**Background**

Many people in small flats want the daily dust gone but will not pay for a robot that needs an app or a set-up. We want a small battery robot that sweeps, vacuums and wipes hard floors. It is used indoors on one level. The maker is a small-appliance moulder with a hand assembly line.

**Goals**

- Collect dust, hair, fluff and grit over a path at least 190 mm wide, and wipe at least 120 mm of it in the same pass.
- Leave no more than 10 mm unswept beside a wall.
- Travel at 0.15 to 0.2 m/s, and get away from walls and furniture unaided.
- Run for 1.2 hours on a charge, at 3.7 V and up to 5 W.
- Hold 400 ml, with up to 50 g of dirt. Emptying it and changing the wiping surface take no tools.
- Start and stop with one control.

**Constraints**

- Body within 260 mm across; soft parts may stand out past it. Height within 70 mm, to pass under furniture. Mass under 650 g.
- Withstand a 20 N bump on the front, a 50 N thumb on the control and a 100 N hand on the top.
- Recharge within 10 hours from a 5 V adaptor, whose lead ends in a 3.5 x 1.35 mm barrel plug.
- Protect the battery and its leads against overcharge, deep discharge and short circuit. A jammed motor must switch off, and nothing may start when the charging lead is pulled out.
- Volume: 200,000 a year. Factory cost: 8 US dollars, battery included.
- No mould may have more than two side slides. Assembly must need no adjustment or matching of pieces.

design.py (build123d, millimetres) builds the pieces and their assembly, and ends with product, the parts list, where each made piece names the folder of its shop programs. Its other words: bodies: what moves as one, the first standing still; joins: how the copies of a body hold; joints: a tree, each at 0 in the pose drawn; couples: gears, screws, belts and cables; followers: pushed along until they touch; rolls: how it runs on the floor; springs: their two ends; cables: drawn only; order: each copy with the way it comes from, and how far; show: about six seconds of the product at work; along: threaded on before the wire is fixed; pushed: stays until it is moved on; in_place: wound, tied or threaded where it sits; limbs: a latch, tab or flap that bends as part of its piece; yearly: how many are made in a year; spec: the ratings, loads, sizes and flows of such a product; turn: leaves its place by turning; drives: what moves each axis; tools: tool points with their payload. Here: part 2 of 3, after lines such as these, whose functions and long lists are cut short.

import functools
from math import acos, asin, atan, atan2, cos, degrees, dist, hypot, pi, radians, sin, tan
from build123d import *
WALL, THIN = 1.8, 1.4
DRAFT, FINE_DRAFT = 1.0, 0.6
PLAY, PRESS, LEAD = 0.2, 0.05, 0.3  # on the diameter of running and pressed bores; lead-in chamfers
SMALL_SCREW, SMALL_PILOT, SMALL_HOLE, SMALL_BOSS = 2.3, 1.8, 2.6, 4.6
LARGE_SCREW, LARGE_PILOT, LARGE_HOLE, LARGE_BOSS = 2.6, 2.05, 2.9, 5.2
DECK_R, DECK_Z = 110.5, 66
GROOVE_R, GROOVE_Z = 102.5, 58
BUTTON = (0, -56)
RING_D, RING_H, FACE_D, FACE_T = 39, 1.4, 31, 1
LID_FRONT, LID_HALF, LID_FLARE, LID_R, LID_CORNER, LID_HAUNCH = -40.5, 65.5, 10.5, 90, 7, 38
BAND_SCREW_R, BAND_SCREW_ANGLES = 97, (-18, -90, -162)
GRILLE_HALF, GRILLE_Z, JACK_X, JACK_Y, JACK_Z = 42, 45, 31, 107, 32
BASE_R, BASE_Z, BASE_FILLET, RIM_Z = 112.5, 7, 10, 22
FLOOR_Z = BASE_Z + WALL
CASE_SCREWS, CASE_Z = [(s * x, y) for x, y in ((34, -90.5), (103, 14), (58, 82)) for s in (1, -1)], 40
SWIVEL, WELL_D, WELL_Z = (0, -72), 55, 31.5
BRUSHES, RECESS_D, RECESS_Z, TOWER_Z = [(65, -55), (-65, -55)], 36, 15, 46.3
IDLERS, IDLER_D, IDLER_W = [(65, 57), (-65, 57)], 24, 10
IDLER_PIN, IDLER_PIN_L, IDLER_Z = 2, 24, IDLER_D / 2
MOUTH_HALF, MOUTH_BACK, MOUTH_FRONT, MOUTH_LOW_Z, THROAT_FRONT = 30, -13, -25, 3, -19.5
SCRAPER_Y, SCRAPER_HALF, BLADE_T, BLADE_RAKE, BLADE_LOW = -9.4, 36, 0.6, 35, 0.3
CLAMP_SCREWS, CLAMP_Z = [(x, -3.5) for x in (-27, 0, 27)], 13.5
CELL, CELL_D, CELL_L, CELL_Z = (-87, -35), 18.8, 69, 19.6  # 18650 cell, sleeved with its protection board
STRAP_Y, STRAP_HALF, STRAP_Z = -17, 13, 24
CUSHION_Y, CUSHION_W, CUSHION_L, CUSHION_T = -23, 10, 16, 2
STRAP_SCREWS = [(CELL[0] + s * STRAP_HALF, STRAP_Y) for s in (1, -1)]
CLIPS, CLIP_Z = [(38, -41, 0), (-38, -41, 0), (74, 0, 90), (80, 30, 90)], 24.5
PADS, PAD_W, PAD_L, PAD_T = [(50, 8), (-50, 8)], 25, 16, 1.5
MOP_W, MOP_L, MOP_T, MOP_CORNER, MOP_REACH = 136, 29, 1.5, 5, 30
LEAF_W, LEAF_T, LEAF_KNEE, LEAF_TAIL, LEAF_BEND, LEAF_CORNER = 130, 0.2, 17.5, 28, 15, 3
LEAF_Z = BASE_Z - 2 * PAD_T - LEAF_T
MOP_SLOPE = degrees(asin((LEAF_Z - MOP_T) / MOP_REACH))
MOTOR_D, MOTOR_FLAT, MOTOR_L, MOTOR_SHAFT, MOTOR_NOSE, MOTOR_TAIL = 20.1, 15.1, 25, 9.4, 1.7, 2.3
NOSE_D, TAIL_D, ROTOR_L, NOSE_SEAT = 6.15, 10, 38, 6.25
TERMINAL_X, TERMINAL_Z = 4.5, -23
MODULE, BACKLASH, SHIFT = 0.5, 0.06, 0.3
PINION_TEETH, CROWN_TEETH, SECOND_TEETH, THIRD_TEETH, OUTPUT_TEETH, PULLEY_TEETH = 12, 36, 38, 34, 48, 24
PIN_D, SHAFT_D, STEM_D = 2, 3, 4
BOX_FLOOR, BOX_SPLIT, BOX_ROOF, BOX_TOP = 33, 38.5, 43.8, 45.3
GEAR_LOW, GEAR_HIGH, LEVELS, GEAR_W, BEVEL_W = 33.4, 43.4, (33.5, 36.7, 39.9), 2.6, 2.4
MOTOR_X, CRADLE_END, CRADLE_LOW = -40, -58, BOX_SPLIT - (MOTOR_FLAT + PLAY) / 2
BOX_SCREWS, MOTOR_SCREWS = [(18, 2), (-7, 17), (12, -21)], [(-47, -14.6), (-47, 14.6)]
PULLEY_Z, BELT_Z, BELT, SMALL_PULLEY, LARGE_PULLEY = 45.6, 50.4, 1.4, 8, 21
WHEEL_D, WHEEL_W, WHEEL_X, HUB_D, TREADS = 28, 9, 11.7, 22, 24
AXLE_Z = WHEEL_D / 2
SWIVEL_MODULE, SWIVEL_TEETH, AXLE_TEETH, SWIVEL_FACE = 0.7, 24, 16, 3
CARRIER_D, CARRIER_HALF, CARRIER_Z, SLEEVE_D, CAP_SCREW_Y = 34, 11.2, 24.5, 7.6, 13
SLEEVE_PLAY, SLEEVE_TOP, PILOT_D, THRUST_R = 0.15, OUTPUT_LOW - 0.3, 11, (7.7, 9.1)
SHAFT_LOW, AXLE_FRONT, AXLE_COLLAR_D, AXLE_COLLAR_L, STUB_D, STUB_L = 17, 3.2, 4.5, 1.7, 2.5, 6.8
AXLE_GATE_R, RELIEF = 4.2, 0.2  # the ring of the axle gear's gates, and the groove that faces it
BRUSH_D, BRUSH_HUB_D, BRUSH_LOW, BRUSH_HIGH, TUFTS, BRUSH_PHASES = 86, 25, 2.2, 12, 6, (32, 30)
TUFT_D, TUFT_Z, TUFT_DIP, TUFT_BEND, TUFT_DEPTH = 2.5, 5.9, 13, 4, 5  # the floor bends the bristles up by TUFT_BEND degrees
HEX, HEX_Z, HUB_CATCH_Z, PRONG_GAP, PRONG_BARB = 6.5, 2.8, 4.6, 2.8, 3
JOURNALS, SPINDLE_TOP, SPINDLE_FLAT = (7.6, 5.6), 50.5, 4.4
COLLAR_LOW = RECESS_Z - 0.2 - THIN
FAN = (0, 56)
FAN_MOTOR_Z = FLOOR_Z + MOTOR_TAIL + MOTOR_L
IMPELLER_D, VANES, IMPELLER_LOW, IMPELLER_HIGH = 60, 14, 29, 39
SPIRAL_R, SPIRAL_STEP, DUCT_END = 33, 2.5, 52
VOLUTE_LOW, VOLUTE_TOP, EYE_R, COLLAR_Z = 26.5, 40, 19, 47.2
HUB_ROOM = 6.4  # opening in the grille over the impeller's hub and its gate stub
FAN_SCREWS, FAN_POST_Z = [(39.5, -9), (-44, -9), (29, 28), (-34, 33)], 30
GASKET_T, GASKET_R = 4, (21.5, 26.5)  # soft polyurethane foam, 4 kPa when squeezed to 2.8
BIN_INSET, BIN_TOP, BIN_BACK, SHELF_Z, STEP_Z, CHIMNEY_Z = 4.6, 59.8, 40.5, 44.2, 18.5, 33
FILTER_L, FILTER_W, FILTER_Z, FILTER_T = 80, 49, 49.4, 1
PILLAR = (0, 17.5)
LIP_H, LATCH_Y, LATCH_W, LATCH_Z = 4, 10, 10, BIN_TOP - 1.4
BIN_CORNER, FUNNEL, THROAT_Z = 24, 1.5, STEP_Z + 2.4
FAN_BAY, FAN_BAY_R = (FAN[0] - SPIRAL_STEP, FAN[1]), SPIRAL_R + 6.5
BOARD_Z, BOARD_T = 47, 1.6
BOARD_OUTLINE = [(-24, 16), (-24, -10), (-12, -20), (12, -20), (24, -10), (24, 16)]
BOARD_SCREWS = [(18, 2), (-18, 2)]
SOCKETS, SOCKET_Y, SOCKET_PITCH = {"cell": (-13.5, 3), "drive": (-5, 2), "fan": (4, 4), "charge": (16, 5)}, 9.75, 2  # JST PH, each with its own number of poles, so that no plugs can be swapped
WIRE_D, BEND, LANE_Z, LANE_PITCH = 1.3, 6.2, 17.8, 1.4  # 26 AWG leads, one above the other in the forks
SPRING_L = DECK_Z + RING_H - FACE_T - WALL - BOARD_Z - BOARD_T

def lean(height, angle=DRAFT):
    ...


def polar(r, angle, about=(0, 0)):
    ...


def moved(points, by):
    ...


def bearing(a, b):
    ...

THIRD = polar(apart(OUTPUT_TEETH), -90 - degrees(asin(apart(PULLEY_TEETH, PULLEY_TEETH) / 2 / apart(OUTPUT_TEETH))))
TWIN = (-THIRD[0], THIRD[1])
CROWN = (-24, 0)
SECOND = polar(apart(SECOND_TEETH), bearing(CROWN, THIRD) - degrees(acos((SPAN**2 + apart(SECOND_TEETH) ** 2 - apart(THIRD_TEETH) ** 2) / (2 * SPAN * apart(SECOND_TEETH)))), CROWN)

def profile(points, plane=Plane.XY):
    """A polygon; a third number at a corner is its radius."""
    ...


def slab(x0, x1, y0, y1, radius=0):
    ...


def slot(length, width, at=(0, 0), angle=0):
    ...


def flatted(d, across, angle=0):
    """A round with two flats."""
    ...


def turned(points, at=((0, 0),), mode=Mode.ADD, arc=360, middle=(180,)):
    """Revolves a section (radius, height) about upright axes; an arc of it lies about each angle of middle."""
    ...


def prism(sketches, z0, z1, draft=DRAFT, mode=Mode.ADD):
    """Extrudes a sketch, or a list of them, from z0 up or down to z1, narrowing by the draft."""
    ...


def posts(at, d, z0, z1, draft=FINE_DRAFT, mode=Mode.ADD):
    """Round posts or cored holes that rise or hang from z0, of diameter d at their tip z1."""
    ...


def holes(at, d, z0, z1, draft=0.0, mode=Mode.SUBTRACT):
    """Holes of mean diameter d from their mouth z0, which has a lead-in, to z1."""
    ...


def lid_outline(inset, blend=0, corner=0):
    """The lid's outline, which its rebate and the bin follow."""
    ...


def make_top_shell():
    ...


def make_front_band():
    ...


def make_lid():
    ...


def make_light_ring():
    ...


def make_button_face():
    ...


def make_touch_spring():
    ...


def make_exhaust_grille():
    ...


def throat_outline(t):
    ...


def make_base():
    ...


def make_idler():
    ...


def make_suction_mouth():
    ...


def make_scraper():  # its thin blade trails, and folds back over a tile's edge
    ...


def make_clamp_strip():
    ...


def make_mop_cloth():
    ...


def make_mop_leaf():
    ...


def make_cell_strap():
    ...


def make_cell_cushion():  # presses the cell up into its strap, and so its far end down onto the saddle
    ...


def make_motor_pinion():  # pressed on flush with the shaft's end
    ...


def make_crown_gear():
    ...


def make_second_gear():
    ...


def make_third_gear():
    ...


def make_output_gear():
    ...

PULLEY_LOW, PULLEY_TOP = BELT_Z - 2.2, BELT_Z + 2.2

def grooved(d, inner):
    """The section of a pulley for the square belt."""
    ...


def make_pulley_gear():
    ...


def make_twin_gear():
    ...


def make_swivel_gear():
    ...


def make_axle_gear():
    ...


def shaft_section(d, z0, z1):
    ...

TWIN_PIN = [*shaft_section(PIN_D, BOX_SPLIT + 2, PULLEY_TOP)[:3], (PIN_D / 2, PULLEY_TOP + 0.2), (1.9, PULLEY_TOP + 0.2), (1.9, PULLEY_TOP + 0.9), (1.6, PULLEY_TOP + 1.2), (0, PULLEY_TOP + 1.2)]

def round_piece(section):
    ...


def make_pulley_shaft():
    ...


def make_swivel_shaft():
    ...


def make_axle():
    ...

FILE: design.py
def make_twin_pin():
    return round_piece(TWIN_PIN)


# Gearbox
LOBES = [((0, 0), OUTPUT_TEETH), (THIRD, THIRD_TEETH), (SECOND, SECOND_TEETH), (CROWN, CROWN_TEETH), (TWIN, 14)]
MOTOR_PLANE = Plane((MOTOR_X, 0, BOX_SPLIT), x_dir=(0, -1, 0), z_dir=(1, 0, 0))


def motor_room(way):
    """The motor's seat in the upper (1) or lower (-1) half of the gearbox."""
    with BuildPart() as p:
        extrude(MOTOR_PLANE.offset(1) * flatted(MOTOR_D + PLAY, MOTOR_FLAT + PLAY), -MOTOR_L - 1)
        prism(slab(MOTOR_X - 2 * MOTOR_L, MOTOR_X + 0.09, -20, 20), BOX_SPLIT, BOX_SPLIT + way * 10, FINE_DRAFT, Mode.INTERSECT)
        with Locations(MOTOR_PLANE):
            Cylinder(NOSE_SEAT / 2, 2 * WALL + 1)
    return p.part


def box_half(outer, inner):
    """Walls of one half of the gearbox, from the split to its outer and inner face, with the motor's cradle and the screw lugs."""
    way = 1 if outer > BOX_SPLIT else -1
    for at, teeth in LOBES:
        posts([at], MODULE * (teeth + 2) + 1 + 2 * THIN, BOX_SPLIT, outer, DRAFT)
    prism(slab(MOTOR_X, CROWN[0], -6.4, 6.4), BOX_SPLIT, outer)
    with BuildPart(mode=Mode.PRIVATE) as cradle:
        extrude(MOTOR_PLANE.offset(WALL) * flatted(MOTOR_D + PLAY + 2 * THIN, MOTOR_FLAT + PLAY + 2 * THIN), CRADLE_END - MOTOR_X - WALL)
        prism(slab(CRADLE_END, MOTOR_X + WALL, -20, 20), BOX_SPLIT, BOX_SPLIT + way * 10, mode=Mode.INTERSECT)
    add(cradle.part)
    for x, y in BOX_SCREWS:
        prism(slot(11, 6.4, polar(hypot(x, y) - 2.3, bearing((0, 0), (x, y))), bearing((0, 0), (x, y))), BOX_SPLIT, BOX_SPLIT + way * THIN, 0)
    for x, y in MOTOR_SCREWS:
        prism(slot(10, 6.4, (x, y * 0.88), 90), BOX_SPLIT, BOX_SPLIT + way * THIN, 0)
    for at, teeth in LOBES:
        posts([at], MODULE * (teeth + 2) + 1, BOX_SPLIT, inner, DRAFT, Mode.SUBTRACT)
    prism(slab(MOTOR_X + WALL, CROWN[0], -5, 5), BOX_SPLIT, inner, mode=Mode.SUBTRACT)
    add(motor_room(way), mode=Mode.SUBTRACT)
    posts([SECOND, CROWN], 5.6, inner, GEAR_HIGH + 0.1 if way > 0 else GEAR_LOW - 0.3, 0)
    holes(BOX_SCREWS, SMALL_HOLE, BOX_SPLIT + way * THIN, BOX_SPLIT)


@functools.cache
def make_gearbox_case():
    tail = MOTOR_X - MOTOR_L - MOTOR_TAIL - 0.1
    with BuildPart() as p:
        box_half(WELL_Z, BOX_FLOOR)
        # A tongue with a stop behind the motor's rear boss; it ends under the stub of the shaft
        prism(slab(tail - THIN, CRADLE_END + 1, -2.8, 2.8), CRADLE_LOW - THIN, CRADLE_LOW, 0)
        prism(slab(tail - THIN, tail, -2.8, 2.8), CRADLE_LOW, BOX_SPLIT - PIN_D / 2 - 0.7)
        posts(MOTOR_SCREWS, SMALL_BOSS, BOX_SPLIT - THIN, WELL_Z)
        holes(MOTOR_SCREWS, SMALL_PILOT, BOX_SPLIT, WELL_Z, FINE_DRAFT)
        holes([(0, 0)], PILOT_D + 2 * lean(SLEEVE_TOP - WELL_Z, FINE_DRAFT) + PLAY / 2, WELL_Z, BOX_FLOOR)
        holes([THIRD], PIN_D + PLAY, BOX_FLOOR, WELL_Z)
        holes([SECOND, CROWN], PIN_D - PRESS, GEAR_LOW - 0.3, WELL_Z)
    return p.part


@functools.cache
def make_gearbox_cover():
    with BuildPart() as p:
        box_half(BOX_TOP, BOX_ROOF)
        posts([(0, 0), THIRD], 5.6, BOX_ROOF, GEAR_HIGH + 0.1, 0)
        posts([TWIN], 4.2, BOX_ROOF, BOX_SPLIT + 0.8)
        posts([THIRD, TWIN], 5.6, BOX_TOP, PULLEY_Z - 0.1, 0)
        holes(MOTOR_SCREWS, SMALL_HOLE, BOX_SPLIT + THIN, BOX_SPLIT)
        holes([(0, 0)], SHAFT_D + PLAY, BOX_ROOF - 0.3, BOX_TOP)
        holes([THIRD], SHAFT_D + PLAY, BOX_ROOF - 0.3, PULLEY_Z)
        # Blind seats shut the gear pins in, and stop the twin gear's pin
        posts([SECOND, CROWN], 4.2, BOX_TOP, BOX_TOP + 1.4)
        holes([SECOND, CROWN], PIN_D + 0.04, BOX_ROOF - 0.3, BOX_TOP + 0.5)
        holes([TWIN], PIN_D - PRESS, PULLEY_Z - 0.1, BOX_SPLIT + 2)
    return p.part


# Swivel drive
CAP_SCREWS = [(0, CAP_SCREW_Y), (0, -CAP_SCREW_Y)]


def axle_bore():
    with Locations((0, 0, AXLE_Z)):
        Cylinder((SHAFT_D + PLAY) / 2, CARRIER_D, rotation=(0, 90, 0), mode=Mode.SUBTRACT)
    # A shallow groove round each thrust face clears the axle gear's gate stubs; the core strips out over its ramps
    wall, floor = CARRIER_HALF - WALL - RELIEF, CARRIER_HALF - WALL + RELIEF
    for way in (1, -1):
        section = [(way * x, AXLE_GATE_R + r) for x, r in ((wall, -1.5), (floor, -0.7), (floor, 0.7), (wall, 1.5))]
        add(Pos(Z=AXLE_Z) * revolve(profile(section, Plane.XZ), Axis.X, mode=Mode.PRIVATE), mode=Mode.SUBTRACT)


@functools.cache
def make_carrier():
    top, bore = SLEEVE_TOP - 0.1, (STEM_D + PLAY) / 2
    taper = lean(top - CARRIER_Z, FINE_DRAFT) / 2
    with BuildPart() as p:
        prism(flatted(CARRIER_D, 2 * CARRIER_HALF, 90), AXLE_Z, CARRIER_Z, FINE_DRAFT)
        prism(flatted(CARRIER_D - 2 * THIN, 2 * (CARRIER_HALF - WALL), 90), AXLE_Z, CARRIER_Z - WALL, FINE_DRAFT, Mode.SUBTRACT)
        # The long sleeve keeps the carrier upright; the shaft runs in its foot and is free above
        turned([(0, CARRIER_Z), (SLEEVE_D / 2 + taper, CARRIER_Z), (SLEEVE_D / 2 - taper, top - LEAD), (SLEEVE_D / 2 - taper - LEAD, top), (0, top)])
        turned([(0, CARRIER_Z - WALL), (bore, CARRIER_Z - WALL), (bore, CARRIER_Z + 1), (bore + 0.2, top - LEAD), (bore + 0.2 + LEAD, top), (0, top)], mode=Mode.SUBTRACT)
        posts(CAP_SCREWS, SMALL_BOSS + 1, CARRIER_Z - WALL, AXLE_Z)
        holes(CAP_SCREWS, SMALL_PILOT, AXLE_Z, CARRIER_Z - WALL, FINE_DRAFT)
        axle_bore()
    return p.part


@functools.cache
def make_carrier_cap():
    trough = SWIVEL_MODULE * AXLE_TEETH / 2 + 1.6
    with BuildPart() as p:
        prism(flatted(CARRIER_D, 2 * CARRIER_HALF, 90), AXLE_Z, AXLE_Z - WALL, FINE_DRAFT)
        for r, half, mode in ((trough + THIN, CARRIER_HALF, Mode.ADD), (trough, CARRIER_HALF - WALL, Mode.SUBTRACT)):
            with BuildPart(mode=mode):
                with Locations((0, 0, AXLE_Z)):
                    Cylinder(r, CARRIER_D, rotation=(0, 90, 0))
                prism(slab(-half, half, -12, 12), AXLE_Z, 0, FINE_DRAFT, Mode.INTERSECT)
        holes(CAP_SCREWS, SMALL_HOLE, AXLE_Z - WALL, AXLE_Z)
        axle_bore()
    return p.part


@functools.cache
def make_wheel_hub():
    r, web = HUB_D / 2, WHEEL_W - 2.4
    with BuildPart() as p:
        turned([(0, 0), (3, 0), (3.1, web), (r - 1.5, web), (r - 1.4, 0.4), (r - 0.4, 0.4), (r - 0.05, 1), (r + 0.05, WHEEL_W - 1), (r + 0.9, WHEEL_W - 1), (r + 0.9, WHEEL_W), (r - 1.4, WHEEL_W), (r - 1.6, WHEEL_W - 1), (0, WHEEL_W - 1)])
        holes([(0, 0)], STUB_D - PRESS, 0, STUB_L)
    return p.part


@functools.cache
def make_tyre():
    r, bore, low, high = WHEEL_D / 2, HUB_D / 2 - 0.4, 0.4, WHEEL_W - 1  # stretched onto the hub
    middle = (low + high) / 2
    with BuildPart() as p:
        turned([(bore, low), (r - 0.6, low, 0.8), (r, middle - 1.2), (r, middle + 1.2), (r - 0.6, high, 0.8), (bore, high)])
        with BuildSketch():
            with PolarLocations(r, TREADS, 180 / TREADS):
                Rectangle(1.8, 1)
        extrude(amount=WHEEL_W, mode=Mode.SUBTRACT)
    return p.part


# Side brushes
def hexagon(across):
    with BuildSketch() as s:
        RegularPolygon(across / 2, 6, major_radius=False)
    return s.sketch


@functools.cache
def make_brush_spindle():
    low, high, collar = JOURNALS[0] / 2, JOURNALS[1] / 2, RECESS_Z - 0.2
    with BuildPart() as p:
        turned([(0, BRUSH_HIGH), (low + 0.2, BRUSH_HIGH), (low + 0.3, COLLAR_LOW), (low + 1.8, COLLAR_LOW), (low + 1.8, collar), (low + 0.03, collar), (low - 0.03, collar + 4), (low - 0.35, collar + 5), (high + 0.1, TOWER_Z - 4), (high, TOWER_Z - 3), (high, TOWER_Z + 0.2), (0, TOWER_Z + 0.2)])
        # The hexagon is slit into two prongs, whose barbs hold the brush and let go on a ramp
        prism(hexagon(HEX - 0.15), BRUSH_HIGH, HEX_Z, FINE_DRAFT)
        tip = HEX / 2 + 0.3
        barb = [(tip - 1, HEX_Z), (tip - 0.6, HEX_Z), (tip, HUB_CATCH_Z - 0.8), (tip, HUB_CATCH_Z - 0.5), (tip - 0.5, HUB_CATCH_Z), (tip - 1, HUB_CATCH_Z)]
        for way in (1, -1):
            extrude(profile([(way * y, z) for y, z in barb], Plane.YZ), PRONG_BARB / 2, both=True)
        prism(slab(-HEX, HEX, -PRONG_GAP / 2, PRONG_GAP / 2), HEX_Z, COLLAR_LOW, FINE_DRAFT, Mode.SUBTRACT)
        prism(flatted(JOURNALS[1] - 0.2, SPINDLE_FLAT), TOWER_Z + 0.2, SPINDLE_TOP, FINE_DRAFT)
        posts([(0, 0)], 2.9, HEX_Z, TOWER_Z - 4, FINE_DRAFT, Mode.SUBTRACT)
        holes([(0, 0)], SMALL_PILOT, SPINDLE_TOP, TOWER_Z - 2.5, FINE_DRAFT)
    return p.part


@functools.cache
def make_brush_pulley():
    r, low = LARGE_PULLEY / 2, PULLEY_LOW
    with BuildPart() as p:
        turned(grooved(LARGE_PULLEY, r - 1.4))
        posts([(0, 0)], LARGE_PULLEY, low, low + THIN, 0)
        for angle in (0, 90):
            prism(Rot(Z=angle) * slab(-r + 1, r - 1, -0.55, 0.55), low + THIN, SPINDLE_TOP + 1, FINE_DRAFT)
        posts([(0, 0)], 8.2, low, SPINDLE_TOP + THIN)
        posts([(0, 0)], 8.2, low, TOWER_Z + 0.2)
        prism(flatted(JOURNALS[1] - 0.1, SPINDLE_FLAT + 0.1), TOWER_Z + 0.2, SPINDLE_TOP, FINE_DRAFT, Mode.SUBTRACT)
        holes([(0, 0)], SMALL_HOLE, SPINDLE_TOP + THIN, SPINDLE_TOP)
    return p.part


TUFT_SEATS = [Rot(Z=360 * k / TUFTS) * Pos(BRUSH_HUB_D / 2, 0, TUFT_Z) * Rot(Y=90 + TUFT_DIP) for k in range(TUFTS)]


@functools.cache
def brush_hub_blank():
    r, floor = BRUSH_HUB_D / 2, BRUSH_LOW + WALL
    with BuildPart() as p:
        turned([(0, BRUSH_LOW + 0.6), (r - 4.5, BRUSH_LOW + 0.6), (r - 3.8, BRUSH_LOW), (r - 0.1, BRUSH_LOW, 1.5), (r + 0.1, BRUSH_HIGH), (r - 1.4, BRUSH_HIGH), (r - 1.6, floor), (0, floor)])
        for k in range(TUFTS):
            prism(Rot(Z=360 * k / TUFTS) * slab(4.5, r - 0.8, -2.05, 2.05), floor - 0.5, TUFT_Z + 3.5, FINE_DRAFT)
        posts([(0, 0)], HEX + 4, floor - 0.5, BRUSH_HIGH)
        prism(hexagon(HEX), BRUSH_HIGH, HUB_CATCH_Z, FINE_DRAFT, Mode.SUBTRACT)
        posts([(0, 0)], HEX + 1.8, BRUSH_LOW, HUB_CATCH_Z, mode=Mode.SUBTRACT)
    return p.part


@functools.cache
def make_brush_hub():
    with BuildPart() as p:
        add(brush_hub_blank())
        with Locations(*TUFT_SEATS):
            Cylinder(TUFT_D / 2, 2 * TUFT_DEPTH, mode=Mode.SUBTRACT)
    return p.part


def make_tuft():
    reach = (BRUSH_D - BRUSH_HUB_D) / 2 / cos(radians(TUFT_DIP - TUFT_BEND))
    with BuildPart() as p:
        posts([(0, 0)], TUFT_D + 0.09, -TUFT_DEPTH, 1, 0)
        for k in range(-4, 5):
            root, tip = Vector(0.45 * (-1) ** k, 0.19 * k, 0.5), Vector(0.5 * (-1) ** k - lean(reach, TUFT_BEND), 1.05 * k, reach - 0.04 * k * k)
            with Locations(Plane(root, z_dir=tip - root)):
                Cone(0.17, 0.5, (tip - root).length, align=(Align.CENTER, Align.CENTER, Align.MIN))
    return p.part


BELT_SPAN = dist(moved([TWIN], SWIVEL)[0], BRUSHES[0])


def belt_outline(t):
    small, large = SMALL_PULLEY / 2 + t, LARGE_PULLEY / 2 + t
    a = 90 + degrees(asin((large - small) / BELT_SPAN))
    with BuildSketch() as s:
        with BuildLine():
            ThreePointArc(polar(small, a), (-small, 0), polar(small, -a))
            ThreePointArc(polar(large, a, (BELT_SPAN, 0)), (BELT_SPAN + large, 0), polar(large, -a, (BELT_SPAN, 0)))
            for way in (1, -1):
                Line(polar(small, way * a), polar(large, way * a, (BELT_SPAN, 0)))
        make_face()
    return s.sketch


def make_belt():
    with BuildPart() as p:
        prism(belt_outline(BELT), -BELT / 2, BELT / 2, 0)
        prism(belt_outline(0), -BELT / 2, BELT / 2, 0, Mode.SUBTRACT)
    return p.part


# Fan
def volute_outline(t, end=DUCT_END):
    """The spiral, of arcs about the corners of a square, and the outlet duct; t further out than the air's room."""
    h = SPIRAL_STEP / 2
    centres = [(h, -h), (-h, -h), (-h, h), (h, h)]
    arcs = [[polar(SPIRAL_R + k * SPIRAL_STEP + t, 90 - 90 * k - f * (30 if k == 3 else 90), c) for f in (0, 0.5, 1)] for k, c in enumerate(centres)]
    last, tongue = arcs[3][2], polar(SPIRAL_R + t, 86 - 3.5 * t, centres[0])
    arcs[0][0] = tongue
    with BuildSketch() as s:
        with BuildLine():
            for points in arcs:
                ThreePointArc(*points)
            Polyline(last, (last[0] + lean(end - last[1], 30), end), (tongue[0] + lean(end - tongue[1], 33), end), tongue)
        make_face()
    return s.sketch


def air_room():
    with BuildPart() as p:
        prism(volute_outline(0, DUCT_END + 1), VOLUTE_TOP, VOLUTE_LOW + THIN)
    return p.part


def fan_lugs(z0, z1, width):
    for at in FAN_SCREWS:
        angle = bearing((0, 0), at)
        prism(slot(12, width, polar(hypot(*at) - 6 + width / 2, angle), angle), z0, z1, FINE_DRAFT)


@functools.cache
def make_fan_housing():
    floor = VOLUTE_LOW + THIN
    with BuildPart() as p:
        prism(volute_outline(THIN), VOLUTE_TOP, VOLUTE_LOW)
        fan_lugs(VOLUTE_TOP, FAN_POST_Z, THIN)
        posts(FAN_SCREWS, LARGE_BOSS + 0.4, VOLUTE_TOP, FAN_POST_Z)
        holes(FAN_SCREWS, LARGE_HOLE + 0.1, VOLUTE_TOP, FAN_POST_Z, FINE_DRAFT)
        add(air_room(), mode=Mode.SUBTRACT)
        # The socket that holds the motor down and keeps it from turning
        prism(flatted(MOTOR_D + 3, MOTOR_FLAT + 3, 90), floor - 0.5, FAN_MOTOR_Z + 1.2, FINE_DRAFT)
        prism(flatted(MOTOR_D + 0.3, MOTOR_FLAT + 0.3, 90), VOLUTE_LOW, FAN_MOTOR_Z, FINE_DRAFT, Mode.SUBTRACT)
        holes([(0, 0)], NOSE_SEAT, FAN_MOTOR_Z, FAN_MOTOR_Z + 1.2)
    return p.part


@functools.cache
def make_fan_cover():
    top = VOLUTE_TOP + THIN
    with BuildPart() as p:
        prism(volute_outline(THIN), VOLUTE_TOP, top, FINE_DRAFT)
        fan_lugs(VOLUTE_TOP, top, 6.4)
        holes(FAN_SCREWS, LARGE_HOLE, top, VOLUTE_TOP)
        turned([(0, top), (EYE_R + THIN + 0.1, top), (EYE_R + THIN, COLLAR_Z - 0.9), (EYE_R + THIN - 0.7, COLLAR_Z), (0, COLLAR_Z)])
        posts([(0, 0)], 2 * EYE_R, VOLUTE_TOP, COLLAR_Z - 1.2, DRAFT, Mode.SUBTRACT)
        # Swirl grille
        with BuildSketch(Plane.XY.offset(COLLAR_Z)):
            Circle(EYE_R - 0.5)
            Circle(HUB_ROOM / 2 + THIN, mode=Mode.SUBTRACT)
            with BuildSketch(mode=Mode.SUBTRACT):
                for k in range(8):
                    add(Rot(Z=45 * k) * curved_strip((3, 0), polar(12, 22), polar(EYE_R, 55), 1.3))
            Circle(HUB_ROOM / 2)
        extrude(amount=-1.2, mode=Mode.SUBTRACT)
    return p.part


def curved_strip(start, middle, end, width):
    with BuildSketch() as s:
        with BuildLine(mode=Mode.PRIVATE):
            arc = ThreePointArc(start, middle, end)
        sides = [[c + (Vector(q) - c) * (1 + way * width / 2 / arc.radius) for q in (start, middle, end)] for c in [arc.arc_center] for way in (1, -1)]
        with BuildLine():
            for points in sides:
                ThreePointArc(*points)
            for k in (0, 2):
                Line(sides[0][k], sides[1][k])
        make_face()
    return s.sketch


IMPELLER_DISC_R = 24


@functools.cache
def make_impeller():
    r, dome = IMPELLER_D / 2, FAN_MOTOR_Z + MOTOR_NOSE + 0.4
    with BuildPart() as p:
        # The back plate rises over the motor; outside it a ring ties the vanes' tops
        turned([(0, dome), (12.2, dome), (15, IMPELLER_LOW), (IMPELLER_DISC_R, IMPELLER_LOW), (IMPELLER_DISC_R - 0.2, IMPELLER_LOW + 1.2), (15.9, IMPELLER_LOW + 1.2), (13.1, dome + 1.2, 1.5), (2.6, dome + 1.2), (2.4, FAN_MOTOR_Z + MOTOR_SHAFT), (0, FAN_MOTOR_Z + MOTOR_SHAFT)])
        turned([(IMPELLER_DISC_R + 0.4, IMPELLER_HIGH - 1.2), (r, IMPELLER_HIGH - 1.2), (r, IMPELLER_HIGH), (IMPELLER_DISC_R + 0.4, IMPELLER_HIGH)])
        vane = curved_strip(polar(EYE_R - 1, 0), polar(IMPELLER_DISC_R, 15), polar(r - 0.6, 25), 1.2)
        with BuildPart(mode=Mode.PRIVATE) as one:
            prism(vane, IMPELLER_LOW, IMPELLER_HIGH, FINE_DRAFT)
            posts([(0, 0)], 2 * IMPELLER_DISC_R + 0.4, IMPELLER_LOW, IMPELLER_HIGH, 0, Mode.INTERSECT)
            with BuildPart():
                prism(vane, IMPELLER_HIGH, IMPELLER_LOW, FINE_DRAFT)
                posts([(0, 0)], 2 * IMPELLER_DISC_R + 0.4, IMPELLER_LOW, IMPELLER_HIGH, 0, Mode.SUBTRACT)
        with PolarLocations(0, VANES):
            add(one.part)
        # The hub is pressed on flush with the end of the knurled shaft
        holes([(0, 0)], PIN_D - PRESS, dome, FAN_MOTOR_Z + MOTOR_SHAFT)
    return p.part


def make_inlet_gasket():
    return round_piece([(GASKET_R[0], 0), (GASKET_R[1], 0), (GASKET_R[1], GASKET_T), (GASKET_R[0], GASKET_T)])


# Dust bin
@functools.cache
def bin_body(t):
    """The bin's outside (t = 0), or its room inside a wall t: deep in front, a shelf over the fan, a step over the mouth."""
    with BuildPart() as p:
        prism(lid_outline(BIN_INSET + t, 5 - t, BIN_CORNER - t), BIN_TOP, FLOOR_Z + t, FINE_DRAFT)
        prism(slab(-100, 100, BIN_BACK - t, 100), FLOOR_Z - 1, SHELF_Z + t, FINE_DRAFT, Mode.SUBTRACT)
        posts([FAN_BAY], 2 * (FAN_BAY_R + t), FLOOR_Z - 1, SHELF_Z + t, mode=Mode.SUBTRACT)
        prism(slab(-SCRAPER_HALF - 2.5 - t, SCRAPER_HALF + 2.5 + t, -60, 3.5 + t, 3 + t), FLOOR_Z - 1, STEP_Z + t, mode=Mode.SUBTRACT)
    return p.part


LATCH_X = LID_HALF + lean(LATCH_Y - LID_FRONT, LID_FLARE) - (BIN_INSET + THIN) / cos(radians(LID_FLARE))
LATCHES = [Pos(way * LATCH_X, LATCH_Y) * Rot(Z=90 - way * (90 + LID_FLARE)) for way in (1, -1)]  # on the side walls' inner faces, x outward


def chimney_outline(t):
    """In the middle the bin's own wall is the chimney's front."""
    half, front, back, neck = MOUTH_HALF - 1.2 + t, THROAT_FRONT - 0.8 - t, MOUTH_BACK + 0.8 + t, 12 + t
    side = [(half, back, 1.2 + t), (half, front, 1.2 + t), (neck, front), (neck, THROAT_FRONT - 9)]
    return profile([*side, *[(-x, *rest) for x, *rest in side[::-1]]])


@functools.cache
def make_dust_bin():
    shelf = SHELF_Z + THIN
    with BuildPart() as p:
        add(bin_body(0))
        add(bin_body(THIN), mode=Mode.SUBTRACT)
        # A chimney keeps the dirt from falling back into the mouth
        with BuildPart():
            prism(chimney_outline(THIN), STEP_Z + THIN, CHIMNEY_Z, FINE_DRAFT)
            prism(chimney_outline(0), CHIMNEY_Z, THROAT_Z, FINE_DRAFT, Mode.SUBTRACT)
            add(bin_body(THIN / 2), mode=Mode.INTERSECT)
        # The throat's funnel finds the mouth from further off than the bay lets the bin stray
        loft([Pos(Z=STEP_Z) * throat_outline(0.4 + FUNNEL), Pos(Z=STEP_Z + FUNNEL) * throat_outline(0.4), Pos(Z=THROAT_Z) * throat_outline(0.4)], ruled=True, mode=Mode.SUBTRACT)
        # Outlet over the fan's collar, inside the filter's seat
        prism(slot(FILTER_L - 2 * THIN, FILTER_W - 2 * THIN, FAN), shelf, shelf + 2.4, FINE_DRAFT)
        prism(slot(FILTER_L - 2 * THIN - 2.2, FILTER_W - 2 * THIN - 2.2, FAN), shelf, shelf + 2.4, 0, Mode.SUBTRACT)
        holes([FAN], 2 * (EYE_R + THIN) + 1, SHELF_Z, shelf)
        # Windows for the cover's barbs; its lip shuts them from inside
        prism([slab(way * (LATCH_X - 3), way * (LATCH_X + 5), LATCH_Y - LATCH_W / 2 - 0.6, LATCH_Y + LATCH_W / 2 + 0.6) for way in (1, -1)], LATCH_Z, LATCH_Z - 1.9, 0, Mode.SUBTRACT)
    return p.part


def lip(t):
    """The outline of the cover's lip, or t inside it."""
    inside = THIN + PLAY / 2 + t
    return lid_outline(BIN_INSET + inside, 5 - inside, BIN_CORNER - inside)


@functools.cache
def make_bin_cover():
    top, grips = BIN_TOP + THIN, (-15, 15)
    with BuildPart() as p:
        # Its front corners stand 6 beyond the bin's, for a thumb to peel it off
        prism(lid_outline(BIN_INSET - 0.7, 5), BIN_TOP, top, 0)
        # The lip slips in; the barbs bear the full bin, and let go on their ramps at about 9 N on a corner, as the bin's long walls give
        with BuildPart():
            prism(lip(0), BIN_TOP, BIN_TOP - LIP_H + 0.8, FINE_DRAFT)
            prism(lip(lean(LIP_H - 0.8, FINE_DRAFT)), BIN_TOP - LIP_H + 0.8, BIN_TOP - LIP_H, 20)
            prism(lip(1.15), BIN_TOP - LIP_H, BIN_TOP, FINE_DRAFT, Mode.SUBTRACT)
        barb = profile([(-0.5, LATCH_Z - 1.8), (-0.1, LATCH_Z - 1.8), (0.5, LATCH_Z - 0.7), (0.5, LATCH_Z - 0.3), (-0.1, LATCH_Z), (-0.5, LATCH_Z)], Plane.XZ)
        for at in LATCHES:
            extrude(at * barb, LATCH_W / 2, both=True)
        # A pillar carries a hand on the lid down to the bin's inner wall; pins keep the filter on its seat
        posts([PILLAR], 3.4, BIN_TOP, SHELF_Z + THIN, DRAFT)
        posts([(way * (FILTER_L / 2 - 2.5), FAN[1]) for way in (1, -1)], 1.6, BIN_TOP, FILTER_Z + FILTER_T + 0.2, 2)
        # Two finger wells to lift the bin by
        for x in grips:
            posts([(x, 0)], 20 + 2 * THIN, top, top - 9 - THIN, 3)
            posts([(x, 0)], 20, top, top - 9, 3, Mode.SUBTRACT)
    return p.part


@functools.cache
def make_filter_frame():
    low = SHELF_Z + THIN
    with BuildPart() as p:
        prism(slot(FILTER_L, FILTER_W), low, FILTER_Z, FINE_DRAFT)
        prism(slot(FILTER_L - 2 * THIN - PRESS, FILTER_W - 2 * THIN - PRESS), low, FILTER_Z - 1.2, FINE_DRAFT, Mode.SUBTRACT)
        with BuildSketch(Plane.XY.offset(FILTER_Z)):
            SlotOverall(FILTER_L - 6, FILTER_W - 6)
            with GridLocations(18, 0, 3, 1):
                Rectangle(1.5, FILTER_W, mode=Mode.SUBTRACT)
        extrude(amount=-1.2, mode=Mode.SUBTRACT)
    return p.part


def make_filter():
    with BuildPart() as p:
        prism(slot(FILTER_L - 1, FILTER_W - 1), 0, FILTER_T, 0)
    return p.part


# Board
def socket_pins(x, poles):
    return [(x + SOCKET_PITCH * ((poles - 1) / 2 - k), SOCKET_Y) for k in range(poles)]


def make_board():
    with BuildPart() as p:
        prism(profile(BOARD_OUTLINE), 0, BOARD_T, 0)
        posts(BOARD_SCREWS, 2.7, 0, BOARD_T, 0, Mode.SUBTRACT)
        posts([pin for x, poles in SOCKETS.values() for pin in socket_pins(x, poles)], 0.75, 0, BOARD_T, 0, Mode.SUBTRACT)
    return p.part


# Bought parts
def make_motor():
    with BuildPart() as p:
        prism(flatted(MOTOR_D, MOTOR_FLAT), -MOTOR_L, 0, 0)
        posts([(0, 0)], TAIL_D, -MOTOR_L, -MOTOR_L - MOTOR_TAIL, 0)
        posts([(0, 0)], NOSE_D, 0, MOTOR_NOSE, 0)
        posts([(0, 0)], PIN_D + 0.04, MOTOR_NOSE, -MOTOR_L - MOTOR_TAIL, 0, Mode.SUBTRACT)
        with Locations(*[(x, MOTOR_FLAT / 2 + 1.5, TERMINAL_Z) for x in (TERMINAL_X, -TERMINAL_X)]):
            Box(0.4, 3, 2)
    return p.part


def make_motor_shaft():  # its knurl, 2.2 across, is drawn plain
    return round_piece(shaft_section(PIN_D, MOTOR_SHAFT - ROTOR_L, MOTOR_SHAFT))


def make_capacitor():
    with BuildPart() as p:
        Cylinder(0.25, 2 * TERMINAL_X - 0.4, rotation=(0, 90, 0))
        with Locations((0, 1, 0)):
            Cylinder(2, 1.8)
    return p.part


def make_cell():
    r = CELL_D / 2
    return round_piece([(0, 0), (r - 0.4, 0), (r, 0.5), (r, CELL_L - 0.5), (r - 0.4, CELL_L), (0, CELL_L)])


def make_socket(poles):
    half = SOCKET_PITCH * (poles - 1) / 2 + 1.95
    with BuildPart() as p:
        prism(slab(-half, half, -1.35, 6.25), 0, 4.8, 0)
        prism(slab(-half + 0.55, half - 0.55, 1.5, 6.25), 0.6, 4.1, 0, Mode.SUBTRACT)
        prism(slab(-0.6, 0.6, 2.5, 6.25), 4.1, 4.8, 0, Mode.SUBTRACT)
        posts([(x, 0) for x, _ in socket_pins(0, poles)], 0.6, 0, -BOARD_T - 1.2, 0)
    return p.part


def make_plug(poles):
    half = SOCKET_PITCH * (poles - 1) / 2 + 1.95
    with BuildPart() as p:
        prism(slab(-half + 0.53, half - 0.53, 1.5, 6.25), 0.6, 4.1, 0)
        prism(slab(-0.5, 0.5, 2.6, 6.25), 4.1, 4.7, 0)
        prism(slab(-half, half, 6.25, 8.3), 0.3, 4.7, 0)
    return p.part


def make_jack():  # barrel socket 3.5 x 1.35
    with BuildPart() as p:
        turned([(0, -11), (2.7, -11), (2.7, -7), (3, -7), (3, 0), (4.1, 0), (4.1, 0.8), (3.6, 1.3), (1.9, 1.3), (1.9, -8), (0.65, -8), (0.65, 0), (0, 0.4)])
        with Locations((1.6, 0, -12.5), (-1.6, 0, -12.5)):
            Box(0.4, 1.8, 3)
    return p.part


def make_jack_nut():
    with BuildPart() as p:
        prism(hexagon(8), 0, 2, 0)
        posts([(0, 0)], 6, 0, 2, 0, Mode.SUBTRACT)
    return p.part


def make_pad():
    with BuildPart() as p:
        prism(slab(-PAD_W / 2, PAD_W / 2, -PAD_L / 2, PAD_L / 2), 0, PAD_T, 0)
    return p.part


def make_dowel(length):
    r = PIN_D / 2
    return round_piece([(0, 0), (r - 0.2, 0), (r, 0.2), (r, length - 0.2), (r - 0.2, length), (0, length)])


def make_screw(d, length):
    head, high = 0.95 * d, 0.83 * d
    with BuildPart() as p:
        turned([(0, -length), (0.1 * d, -length), (d / 2, 0.8 * d - length), (d / 2, 0), (head, 0), (head, high, 0.3 * d), (0, high)])
        for angle in (0, 90):
            prism(Rot(Z=angle) * slab(-d / 2, d / 2, -0.11 * d, 0.11 * d), high, 0.3 * high, 0, Mode.SUBTRACT)
    return p.part


def meshing(centre, teeth, mate_centre, mate_teeth, mate_angle):
    """The angle at which a gear's gap faces its mate's tooth."""
    way = bearing(mate_centre, centre)
    return way + 180 + 180 / teeth - (mate_angle - way) * mate_teeth / teeth


CROWN_ANGLE = 180 / CROWN_TEETH
SECOND_ANGLE = meshing(SECOND, SECOND_TEETH, CROWN, PINION_TEETH, CROWN_ANGLE)
THIRD_ANGLE = meshing(THIRD, THIRD_TEETH, SECOND, PINION_TEETH, SECOND_ANGLE)
OUTPUT_ANGLE = meshing((0, 0), OUTPUT_TEETH, THIRD, PINION_TEETH, THIRD_ANGLE)
TWIN_ANGLE = meshing(TWIN, PULLEY_TEETH, THIRD, PULLEY_TEETH, 0)

BOX, FAN_AT, BOARD_AT = Pos(*SWIVEL), Pos(*FAN), Pos(*BUTTON, BOARD_Z)
DRIVE_MOTOR = BOX * MOTOR_PLANE.location
FAN_MOTOR = Pos(*FAN, FAN_MOTOR_Z) * Rot(Z=-90)
JACK = Pos(JACK_X, JACK_Y, JACK_Z) * Rot(X=-90)
SOCKET_AT = {name: BOARD_AT * Pos(x, SOCKET_Y, BOARD_T) for name, (x, _) in SOCKETS.items()}
WHEELS = [BOX * Pos(s * WHEEL_X, 0, AXLE_Z) * Rot(Y=90 * s) for s in (1, -1)]
BRUSH_AT = [Pos(*at) * Rot(Z=angle) for at, angle in zip(BRUSHES, BRUSH_PHASES)]
DRIVERS = moved([TWIN, THIRD], SWIVEL)
UP = Rot(X=180)

if __name__ == "__main__":
    motor, motor_shaft, capacitor, pad = make_motor(), make_motor_shaft(), make_capacitor(), make_pad()
    tuft, belt = make_tuft(), make_belt()
    gear_pin, idler_pin = make_dowel(14), make_dowel(IDLER_PIN_L)
    short_screw, box_screw = make_screw(SMALL_SCREW, 6), make_screw(SMALL_SCREW, 8)

    case_screw, fan_screw = make_screw(LARGE_SCREW, 10), make_screw(LARGE_SCREW, 20)
    assembly = Compound(children=[
        Location() * make_base(),  # Base-1
        Location() * make_top_shell(),  # Top shell-1
        Location() * make_front_band(),  # Front band-1
        Location() * make_lid(),  # Lid-1
        Pos(*BUTTON) * make_light_ring(),  # Light ring-1
        Pos(*BUTTON, DECK_Z + RING_H - FACE_T) * make_button_face(),  # Button face-1
        Location() * make_exhaust_grille(),  # Exhaust grille-1
        *[Pos(*at, IDLER_Z) * Rot(Y=90) * make_idler() for at in IDLERS],  # Idler
        *[Pos(x - IDLER_PIN_L / 2, y, IDLER_Z) * Rot(Y=90) * idler_pin for x, y in IDLERS],  # Idler pin
        Location() * make_suction_mouth(),  # Suction mouth-1
        Location() * make_scraper(),  # Scraper-1
        Location() * make_clamp_strip(),  # Clamp strip-1
        *[Pos(*at, BASE_Z - PAD_T) * pad for at in PADS],  # Hook pad
        *[Pos(*at, BASE_Z - 2 * PAD_T) * pad for at in PADS],  # Loop pad
        Location() * make_mop_leaf(),  # Mop leaf-1
        Pos(0, LEAF_KNEE, LEAF_Z) * Rot(X=-MOP_SLOPE) * Pos(0, MOP_REACH - MOP_L / 2, -MOP_T) * make_mop_cloth(),  # Mop cloth-1
        BOX * make_gearbox_case(),  # Gearbox case-1
        BOX * make_gearbox_cover(),  # Gearbox cover-1
        *[BOX * Pos(*at, WELL_Z) * gear_pin for at in (CROWN, SECOND)],  # Gear pin
        DRIVE_MOTOR * motor,  # Drive motor-1
        DRIVE_MOTOR * motor_shaft,  # Drive rotor-1
        BOX * Pos(*CROWN, BOX_SPLIT) * Rot(Y=-90) * make_motor_pinion(),  # Motor pinion-1
        BOX * Pos(*CROWN, BOX_SPLIT) * Rot(Z=CROWN_ANGLE) * make_crown_gear(),  # Crown gear-1
        BOX * Pos(*SECOND) * Rot(Z=SECOND_ANGLE) * make_second_gear(),  # Second gear-1
        BOX * Pos(*THIRD) * Rot(Z=THIRD_ANGLE) * make_third_gear(),  # Third gear-1
        BOX * Rot(Z=OUTPUT_ANGLE) * make_output_gear(),  # Output gear-1
        BOX * Pos(*THIRD) * make_pulley_shaft(),  # Pulley shaft-1
        BOX * Pos(*THIRD) * make_pulley_gear(),  # Pulley gear-1
        BOX * Pos(*TWIN) * Rot(Z=TWIN_ANGLE) * make_twin_gear(),  # Twin gear-1
        BOX * Pos(*TWIN) * make_twin_pin(),  # Twin pin-1
        BOX * make_swivel_shaft(),  # Swivel shaft-1
        BOX * Pos(Z=AXLE_Z) * Rot(Z=180 / SWIVEL_TEETH) * make_swivel_gear(),  # Swivel gear-1
        BOX * make_carrier(),  # Carrier-1
        BOX * make_carrier_cap(),  # Carrier cap-1
        BOX * Pos(Z=AXLE_Z) * Rot(Y=90) * make_axle(),  # Axle-1
        BOX * Pos(Z=AXLE_Z) * Rot(Y=90) * make_axle_gear(),  # Axle gear-1
        *[at * make_wheel_hub() for at in WHEELS],  # Wheel hub
        *[at * make_tyre() for at in WHEELS],  # Tyre
        *[at * make_brush_spindle() for at in BRUSH_AT],  # Brush spindle
        *[at * make_brush_pulley() for at in BRUSH_AT],  # Brush pulley
        *[at * make_brush_hub() for at in BRUSH_AT],  # Brush hub
        *[at * seat * tuft for at in BRUSH_AT for seat in TUFT_SEATS],  # Tuft
        *[Pos(*a, BELT_Z) * Rot(Z=bearing(a, b)) * belt for a, b in zip(DRIVERS, BRUSHES)],  # Belt
        FAN_MOTOR * motor,  # Fan motor-1
        FAN_MOTOR * motor_shaft,  # Fan rotor-1
        *[at * Pos(0, MOTOR_FLAT / 2 + 2.6, TERMINAL_Z) * capacitor for at in (DRIVE_MOTOR, FAN_MOTOR)],  # Capacitor
        FAN_AT * make_fan_housing(),  # Fan housing-1
        FAN_AT * make_impeller(),  # Impeller-1
        FAN_AT * make_fan_cover(),  # Fan cover-1
        Pos(*FAN, VOLUTE_TOP + THIN) * make_inlet_gasket(),  # Inlet gasket-1
        Location() * make_dust_bin(),  # Dust bin-1
        Location() * make_bin_cover(),  # Bin cover-1
        FAN_AT * make_filter_frame(),  # Filter frame-1
        Pos(*FAN, FILTER_Z) * make_filter(),  # Filter-1
        Pos(CELL[0], CUSHION_Y, FLOOR_Z) * make_cell_cushion(),  # Cell cushion-1
        Pos(*CELL, CELL_Z) * Rot(X=-90) * make_cell(),  # Cell-1
        Pos(CELL[0], STRAP_Y) * make_cell_strap(),  # Cell strap-1
        BOARD_AT * make_board(),  # Board-1
        BOARD_AT * Pos(Z=BOARD_T) * make_touch_spring(),  # Touch spring-1
        SOCKET_AT["cell"] * make_socket(3),  # Cell socket-1
        SOCKET_AT["cell"] * make_plug(3),  # Cell plug-1
        SOCKET_AT["drive"] * make_socket(2),  # Drive socket-1
        SOCKET_AT["drive"] * make_plug(2),  # Drive plug-1
        SOCKET_AT["fan"] * make_socket(4),  # Fan socket-1
        SOCKET_AT["fan"] * make_plug(4),  # Fan plug-1
        SOCKET_AT["charge"] * make_socket(5),  # Charge socket-1
        SOCKET_AT["charge"] * make_plug(5),  # Charge plug-1
        JACK * make_jack(),  # Charging jack-1
        JACK * Pos(Z=-WALL - 2) * make_jack_nut(),  # Jack nut-1
        *[Pos(*at, CASE_Z - WALL) * UP * case_screw for at in CASE_SCREWS],  # Case screw
        *[FAN_AT * Pos(*at, VOLUTE_TOP + THIN) * fan_screw for at in FAN_SCREWS],  # Fan screw
        *[BOX * Pos(*at, BOX_SPLIT + THIN) * box_screw for at in BOX_SCREWS + MOTOR_SCREWS],  # Gearbox screw
        *[Pos(*at, CLAMP_Z + THIN) * short_screw for at in CLAMP_SCREWS],  # Clamp screw
        *[BOX * Pos(*at, AXLE_Z - WALL) * UP * box_screw for at in CAP_SCREWS],  # Cap screw
        *[at * Pos(Z=SPINDLE_TOP + THIN) * short_screw for at in BRUSH_AT],  # Pulley screw
        *[Pos(*at, STRAP_Z + WALL) * box_screw for at in STRAP_SCREWS],  # Strap screw
        *[BOARD_AT * Pos(*at, BOARD_T) * box_screw for at in BOARD_SCREWS],  # Board screw
        *[Pos(*polar(BAND_SCREW_R, a), GROOVE_Z - WALL) * UP * make_screw(SMALL_SCREW, 7) for a in BAND_SCREW_ANGLES],  # Band screw
    ])


def copies(name, count, first=1):
    return [f"{name}-{k}" for k in range(first, first + count)]


def made(name, material, finish, **more):
    return name, {"folder": name.lower().replace(" ", "_"), "material": material, "finish": finish, **more}


def bought(name, what, finish, **more):
    return name, {"bought": what, "finish": finish, **more}


def screws(name, d, length):
    return name, {"bought": f"TAPPING {d}x{length}"}


def hinge(name, at, axis=(0, 0, 1), on="frame"):
    return {"name": name, "type": "hinge", "on": on, "moves": name, "at": list(at), "axis": list(axis)}


def in_box(at):
    return (*moved([at], SWIVEL)[0], BOX_SPLIT)


def put(names, way=(0, 0, 1), travel=70):
    return {"put": [names] if isinstance(names, str) else names, "from": list(way), "travel": travel}


def group(name, first, *steps):
    return {"group": name, "steps": [{"put": [first] if isinstance(first, str) else first}, *steps]}


def brush_group(k):
    seats = [BRUSH_AT[k] * seat for seat in TUFT_SEATS]
    return group(f"brush {k + 1}", f"Brush hub-{k + 1}", *[put(name, Plane(seat).z_dir, 10) for name, seat in zip(copies("Tuft", TUFTS, 1 + TUFTS * k), seats)])


WHITE, BLACK, IVORY, GREY = "#f1f0f4 plastic", "#232427 plastic", "#efece2 plastic", "#b9bec8 plastic"
ACETAL, STEEL = "acetal (POM)", "cold-heading steel C10C"
BELOW, LEFT, RIGHT, BEHIND, AHEAD = (0, 0, -1), (1, 0, 0), (-1, 0, 0), (0, 1, 0), (0, -1, 0)
DRIVE_NAME, FAN_NAME = "brushed DC motor size 130, 3.7 V 0.4 A, 8500 rpm, knurled shaft", "brushed DC motor size 130, 3.7 V 0.7 A, 9000 rpm, knurled shaft"
FASTENER = "self-adhesive hook-and-loop fastener 25 x 16, 3 thick when mated"
ABOVE, SPRING_Z = (0, 0, 1), BOARD_Z + BOARD_T
SOCKET_NAMES, PLUG_NAMES = [f"{name.capitalize()} socket-1" for name in SOCKETS], [f"{name.capitalize()} plug-1" for name in SOCKETS]


def lead(socket, pole, lane, colour, onward):
    """A wire from a pole of its plug down to its lane in the first fork; onward gives the rest of its way at the lane's height."""
    x, y, z = socket_pins(*SOCKETS[socket])[pole - 1][0], BUTTON[1] + SOCKET_Y + 8.3, SPRING_Z + 2.4
    fork_x, fork_y, _ = CLIPS[x < 0]
    outward, level = RIGHT if x < 0 else LEFT, LANE_Z + lane * LANE_PITCH
    way = [((x, y, z), BEHIND), ((x, y + BEND, z - BEND), BELOW), ((x, y + BEND, z - 2.5 * BEND), BELOW), ((0.75 * fork_x, fork_y, level), outward), ((1.1 * fork_x, fork_y, level), outward), *onward(level)]
    return {"d": WIRE_D, "finish": f"{colour} rubber", "through": [["frame", [round(v, 2) for v in at], list(heading)] for at, heading in way]}


def to_drive_motor(side):
    x, y, z = MOTOR_X + TERMINAL_Z, SWIVEL[1] + side * TERMINAL_X, BOX_SPLIT - MOTOR_FLAT / 2 - 3
    return lambda level: [((x + 13 + side, SWIVEL[1] + 18, level + 1), AHEAD), ((x + BEND, y, z - BEND), RIGHT), ((x, y, z), ABOVE)]


def to_cell(level):
    x, front = CELL
    return [((x + 22, front - 6, level), RIGHT), ((x + 7, front - 9, level), RIGHT), ((x - 1, front, level), BEHIND)]


def past_bin(level):
    return [((BRUSHES[0][0], CLIPS[0][1], level), LEFT), *[((x, y, level), BEHIND) for x, y, _ in CLIPS[2:]]]


def to_fan_motor(side):
    y, z = FAN[1] + side * TERMINAL_X, FAN_MOTOR_Z + TERMINAL_Z
    return lambda level: [*past_bin(level), ((IDLERS[0][0], y, level + 12), RIGHT), ((IDLERS[0][0] - 33, y, z), RIGHT), ((MOTOR_FLAT / 2 + 3, y, z), RIGHT)]


def to_jack(side):
    x, y = JACK_X + side * 1.6, JACK_Y - 12.5
    return lambda level: [*past_bin(level), ((CLIPS[3][0] + 8, IDLERS[0][1] - 6, level + 1), BEHIND), ((IDLERS[0][0] - 3, IDLERS[0][1] + 16.5, level + 3), RIGHT), ((x + 7, y - 3.5, level + 2), (-2, 1, 0)), ((x, y, JACK_Z - 0.9), ABOVE)]


product = {
    "name": "Sweeping, sucking and wiping robot",
    "yearly": 200000,
    "pieces": dict([
        made("Base", "ABS", BLACK),
        made("Top shell", "ABS", WHITE),
        made("Front band", "ABS", WHITE),
        made("Lid", "ABS", WHITE),
        made("Light ring", "PC", "#1d4f86 plastic"),
        made("Button face", "PC", "#26395a plastic"),
        made("Exhaust grille", "ABS", GREY),
        made("Idler", "PP", BLACK),
        made("Suction mouth", "TPE", GREY),
        made("Scraper", "TPE", IVORY),
        made("Clamp strip", "ABS", BLACK),
        made("Mop cloth", "felt", "white felt"),
        made("Mop leaf", "PET", WHITE, flexible=True),
        made("Gearbox case", ACETAL, BLACK),
        made("Gearbox cover", ACETAL, BLACK),
        made("Motor pinion", ACETAL, IVORY),
        made("Crown gear", "PA6", IVORY),
        made("Second gear", ACETAL, IVORY),
        made("Third gear", "PA6", IVORY),
        made("Output gear", ACETAL, IVORY),
        made("Pulley gear", ACETAL, IVORY),
        made("Twin gear", "PA6", IVORY),
        made("Swivel gear", ACETAL, IVORY),
        made("Axle gear", "PA6", IVORY),
        made("Pulley shaft", STEEL, "nickel"),
        made("Swivel shaft", STEEL, "nickel"),
        made("Twin pin", STEEL, "nickel"),
        made("Axle", STEEL, "nickel"),
        made("Carrier", ACETAL, BLACK),
        made("Carrier cap", ACETAL, BLACK),
        made("Wheel hub", "PP", BLACK),
        made("Tyre", "rubber NR", "black rubber"),
        made("Brush spindle", ACETAL, BLACK),
        made("Brush pulley", "ABS", BLACK),
        made("Brush hub", "PP", BLACK),
        made("Fan housing", "ABS", BLACK),
        made("Fan cover", "ABS", BLACK),
        made("Impeller", "PP", "#d9d9e0 plastic"),
        made("Inlet gasket", "foam", "dark grey foam"),
        made("Dust bin", "PP", GREY),
        made("Bin cover", "PP", GREY),
        made("Filter frame", "PP", GREY),
        made("Filter", "felt", "white felt"),
        made("Cell cushion", "foam", "dark grey foam"),
        made("Cell strap", "ABS", BLACK),
        made("Board", "FR4", "#2f7d4a plastic"),
        made("Touch spring", "spring steel", "tin"),
        bought("Drive motor", DRIVE_NAME, "zinc steel", grams=16),
        bought("Drive rotor", DRIVE_NAME, "steel", grams=0.9),
        bought("Fan motor", FAN_NAME, "zinc steel", grams=16),
        bought("Fan rotor", FAN_NAME, "steel", grams=0.9),
        bought("Capacitor", "ceramic disc capacitor 100 nF 50 V", "#c9772f plastic", grams=0.1),
        bought("Cell", "18650 lithium-ion cell 3.7 V 1800 mAh, sleeved with protection board (4.28 V, 2.8 V, 5 A), 10k NTC thermistor and three leads", "#1f6fd0 plastic", grams=42),
        bought("Cell socket", "JST PH socket S3B-PH-K", IVORY, material="PA6", grams=0.2),
        bought("Cell plug", "JST PH plug PHR-3", IVORY, material="PA6", grams=0.1),
        bought("Drive socket", "JST PH socket S2B-PH-K", IVORY, material="PA6", grams=0.2),
        bought("Drive plug", "JST PH plug PHR-2", IVORY, material="PA6", grams=0.1),
        bought("Fan socket", "JST PH socket S4B-PH-K", IVORY, material="PA6", grams=0.3),
        bought("Fan plug", "JST PH plug PHR-4", IVORY, material="PA6", grams=0.2),
        bought("Charge socket", "JST PH socket S5B-PH-K", IVORY, material="PA6", grams=0.3),
        bought("Charge plug", "JST PH plug PHR-5", IVORY, material="PA6", grams=0.2),
        bought("Charging jack", "DC panel socket 3.5 x 1.35, 5 V 1 A, M6 x 0.5", BLACK, grams=1.2, threads=[{"male": True, "d": 6, "pitch": 0.5, "from": [0, 0, 0], "to": [0, 0, -7]}]),
        bought("Jack nut", "panel nut M6 x 0.5", "nickel", material="brass C360", grams=0.4, threads=[{"male": False, "d": 6, "pitch": 0.5, "from": [0, 0, 0], "to": [0, 0, 2]}]),
        bought("Tuft", "nylon bristle tuft, 0.2 mm filament, 36 long, with its wire anchor", BLACK, material="PA6", grams=0.12, flexible=True),
        bought("Belt", "square rubber drive belt 1.4 x 1.4, 53 bore, fitted with 8% stretch", "#d8d8d2 rubber", material="rubber", grams=0.4),
        bought("Hook pad", FASTENER, WHITE, material="PA6", grams=0.3),
        bought("Loop pad", FASTENER, WHITE, material="PA6", grams=0.2),
        ("Gear pin", {"bought": "ISO2338 2x14"}),
        ("Idler pin", {"bought": f"ISO2338 2x{IDLER_PIN_L}"}),
        screws("Case screw", LARGE_SCREW, 10),
        screws("Fan screw", LARGE_SCREW, 20),
        *[screws(name, SMALL_SCREW, 8) for name in ("Gearbox screw", "Cap screw", "Strap screw", "Board screw")],
        *[screws(name, SMALL_SCREW, 6) for name in ("Clamp screw", "Pulley screw")],
        screws("Band screw", SMALL_SCREW, 7),
    ]),
    "bodies": {
        "frame": ["Base-1"],
        "swivel": ["Carrier-1", "Carrier cap-1", *copies("Cap screw", 2)],
        "axle": ["Axle-1", "Axle gear-1", *copies("Wheel hub", 2), *copies("Tyre", 2)],
        "swivel shaft": ["Swivel shaft-1", "Swivel gear-1", "Output gear-1"],
        "pulley shaft": ["Pulley shaft-1", "Third gear-1", "Pulley gear-1"],
        "twin gear": ["Twin gear-1"],
        "second gear": ["Second gear-1"],
        "crown gear": ["Crown gear-1"],
        "drive rotor": ["Drive rotor-1", "Motor pinion-1"],
        **{name: [*[f"{piece}-{k + 1}" for piece in ("Brush spindle", "Brush pulley", "Pulley screw", "Brush hub")], *copies("Tuft", TUFTS, 1 + TUFTS * k)] for k, name in enumerate(("left brush", "right brush"))},
        "fan": ["Fan rotor-1", "Impeller-1"],
        "left idler": ["Idler-1"],
        "right idler": ["Idler-2"],
    },
    "joins": [
        ["Lid-1", "Top shell-1", "snap"],
        ["Light ring-1", "Top shell-1", "snap"],
        ["Button face-1", "Light ring-1", "glue"],
        *[[pin, "Base-1", "snap"] for pin in copies("Idler pin", 2)],
        *[[pad, "Base-1", "glue"] for pad in copies("Hook pad", 2)],
        *[[pad, "Mop leaf-1", "glue"] for pad in copies("Loop pad", 2)],  # the loops cling to the hooks and peel off
        ["Mop cloth-1", "Mop leaf-1", "sew"],
        *[[pin, "Gearbox case-1", "press"] for pin in copies("Gear pin", 2)],
        ["Twin pin-1", "Gearbox cover-1", "press"],
        ["Motor pinion-1", "Drive rotor-1", "press"],
        ["Impeller-1", "Fan rotor-1", "press"],
        *[[gear, "Pulley shaft-1", "press"] for gear in ("Third gear-1", "Pulley gear-1")],
        *[[gear, "Swivel shaft-1", "press"] for gear in ("Output gear-1", "Swivel gear-1")],
        *[[wheel, "Axle-1", "press"] for wheel in ("Axle gear-1", *copies("Wheel hub", 2))],
        *[[f"Tyre-{k}", f"Wheel hub-{k}", "press"] for k in (1, 2)],  # stretched on
        *[[f"Brush hub-{k}", f"Brush spindle-{k}", "snap"] for k in (1, 2)],
        *[[tuft, f"Brush hub-{k // TUFTS + 1}", "press"] for k, tuft in enumerate(copies("Tuft", 2 * TUFTS))],  # the anchor bites into the hole's wall
        ["Capacitor-1", "Drive motor-1", "solder"],
        ["Capacitor-2", "Fan motor-1", "solder"],
        ["Inlet gasket-1", "Fan cover-1", "glue"],
        ["Cell cushion-1", "Base-1", "glue"],
        ["Bin cover-1", "Dust bin-1", "snap"],
        ["Filter frame-1", "Dust bin-1", "press"],  # a push fit by hand, kept on by the cover's pins
        ["Filter-1", "Filter frame-1", "weld"],
        *[[part, "Board-1", "solder"] for part in ("Touch spring-1", *SOCKET_NAMES)],
        # The plugs hold by their own detents
        *[[plug, socket, "press"] for plug, socket in zip(PLUG_NAMES, SOCKET_NAMES)],
    ],
    "joints": [
        hinge("swivel", (*SWIVEL, CARRIER_Z)),
        hinge("axle", (*SWIVEL, AXLE_Z), LEFT, "swivel"),
        hinge("swivel shaft", in_box((0, 0))),
        hinge("pulley shaft", in_box(THIRD)),
        hinge("twin gear", (*DRIVERS[0], BELT_Z)),
        hinge("second gear", in_box(SECOND)),
        hinge("crown gear", in_box(CROWN)),
        hinge("drive rotor", in_box((MOTOR_X, 0)), LEFT),
        hinge("left brush", (*BRUSHES[0], RECESS_Z)),
        hinge("right brush", (*BRUSHES[1], RECESS_Z)),
        hinge("fan", (*FAN, FAN_MOTOR_Z), BELOW),
        hinge("left idler", (*IDLERS[0], IDLER_Z), LEFT),
        hinge("right idler", (*IDLERS[1], IDLER_Z), LEFT),
    ],
    "couples": [
        {"follows": "pulley shaft", "drive": "swivel shaft", "ratio": -OUTPUT_TEETH / PINION_TEETH, "between": ["Third gear-1", "Output gear-1"]},
        {"follows": "second gear", "drive": "pulley shaft", "ratio": -THIRD_TEETH / PINION_TEETH, "between": ["Second gear-1", "Third gear-1"]},
        {"follows": "crown gear", "drive": "second gear", "ratio": -SECOND_TEETH / PINION_TEETH, "between": ["Crown gear-1", "Second gear-1"]},
        {"follows": "drive rotor", "drive": "crown gear", "ratio": CROWN_TEETH / PINION_TEETH, "between": ["Motor pinion-1", "Crown gear-1"]},
        {"follows": "twin gear", "drive": "pulley shaft", "ratio": -1, "between": ["Twin gear-1", "Pulley gear-1"]},
        {"follows": "left brush", "drive": "twin gear", "between": ["Brush pulley-1", "Twin gear-1"], "belt": "Belt-1"},
        {"follows": "right brush", "drive": "pulley shaft", "between": ["Brush pulley-2", "Pulley gear-1"], "belt": "Belt-2"},
    ],
    "followers": [{"joint": "axle", "between": ["Axle gear-1", "Swivel gear-1"], "pushed": True}],
    "rolls": {"along": list(AHEAD), "wheels": [["axle", "Tyre-1", "Tyre-2"], ["left idler", "Idler-1"], ["right idler", "Idler-2"]], "driven_by": "axle"},
    # The first motor also turns the axle, the carrier and both brushes
    "drives": [
        {"joint": "swivel shaft", "by": ["Drive motor-1", "Drive rotor-1"], "rated": 0.041, "peak": 0.13, "speed": 470},
        {"joint": "fan", "by": ["Fan motor-1", "Fan rotor-1"], "rated": 0.0012, "peak": 0.0045, "speed": 54000},
    ],
    "limbs": [{"name": "mop", "of": "Mop leaf-1", "box": [[-MOP_W / 2, LEAF_KNEE, 0], [MOP_W / 2, LEAF_KNEE + MOP_REACH, BASE_Z]], "at": [0, LEAF_KNEE, LEAF_Z], "axis": list(LEFT), "range": [0, 6], "with": ["Mop cloth-1"]}],
    "springs": [{"copy": "Touch spring-1", "from": ["frame", [*BUTTON, SPRING_Z]], "to": ["frame", [*BUTTON, SPRING_Z + SPRING_L]]}],
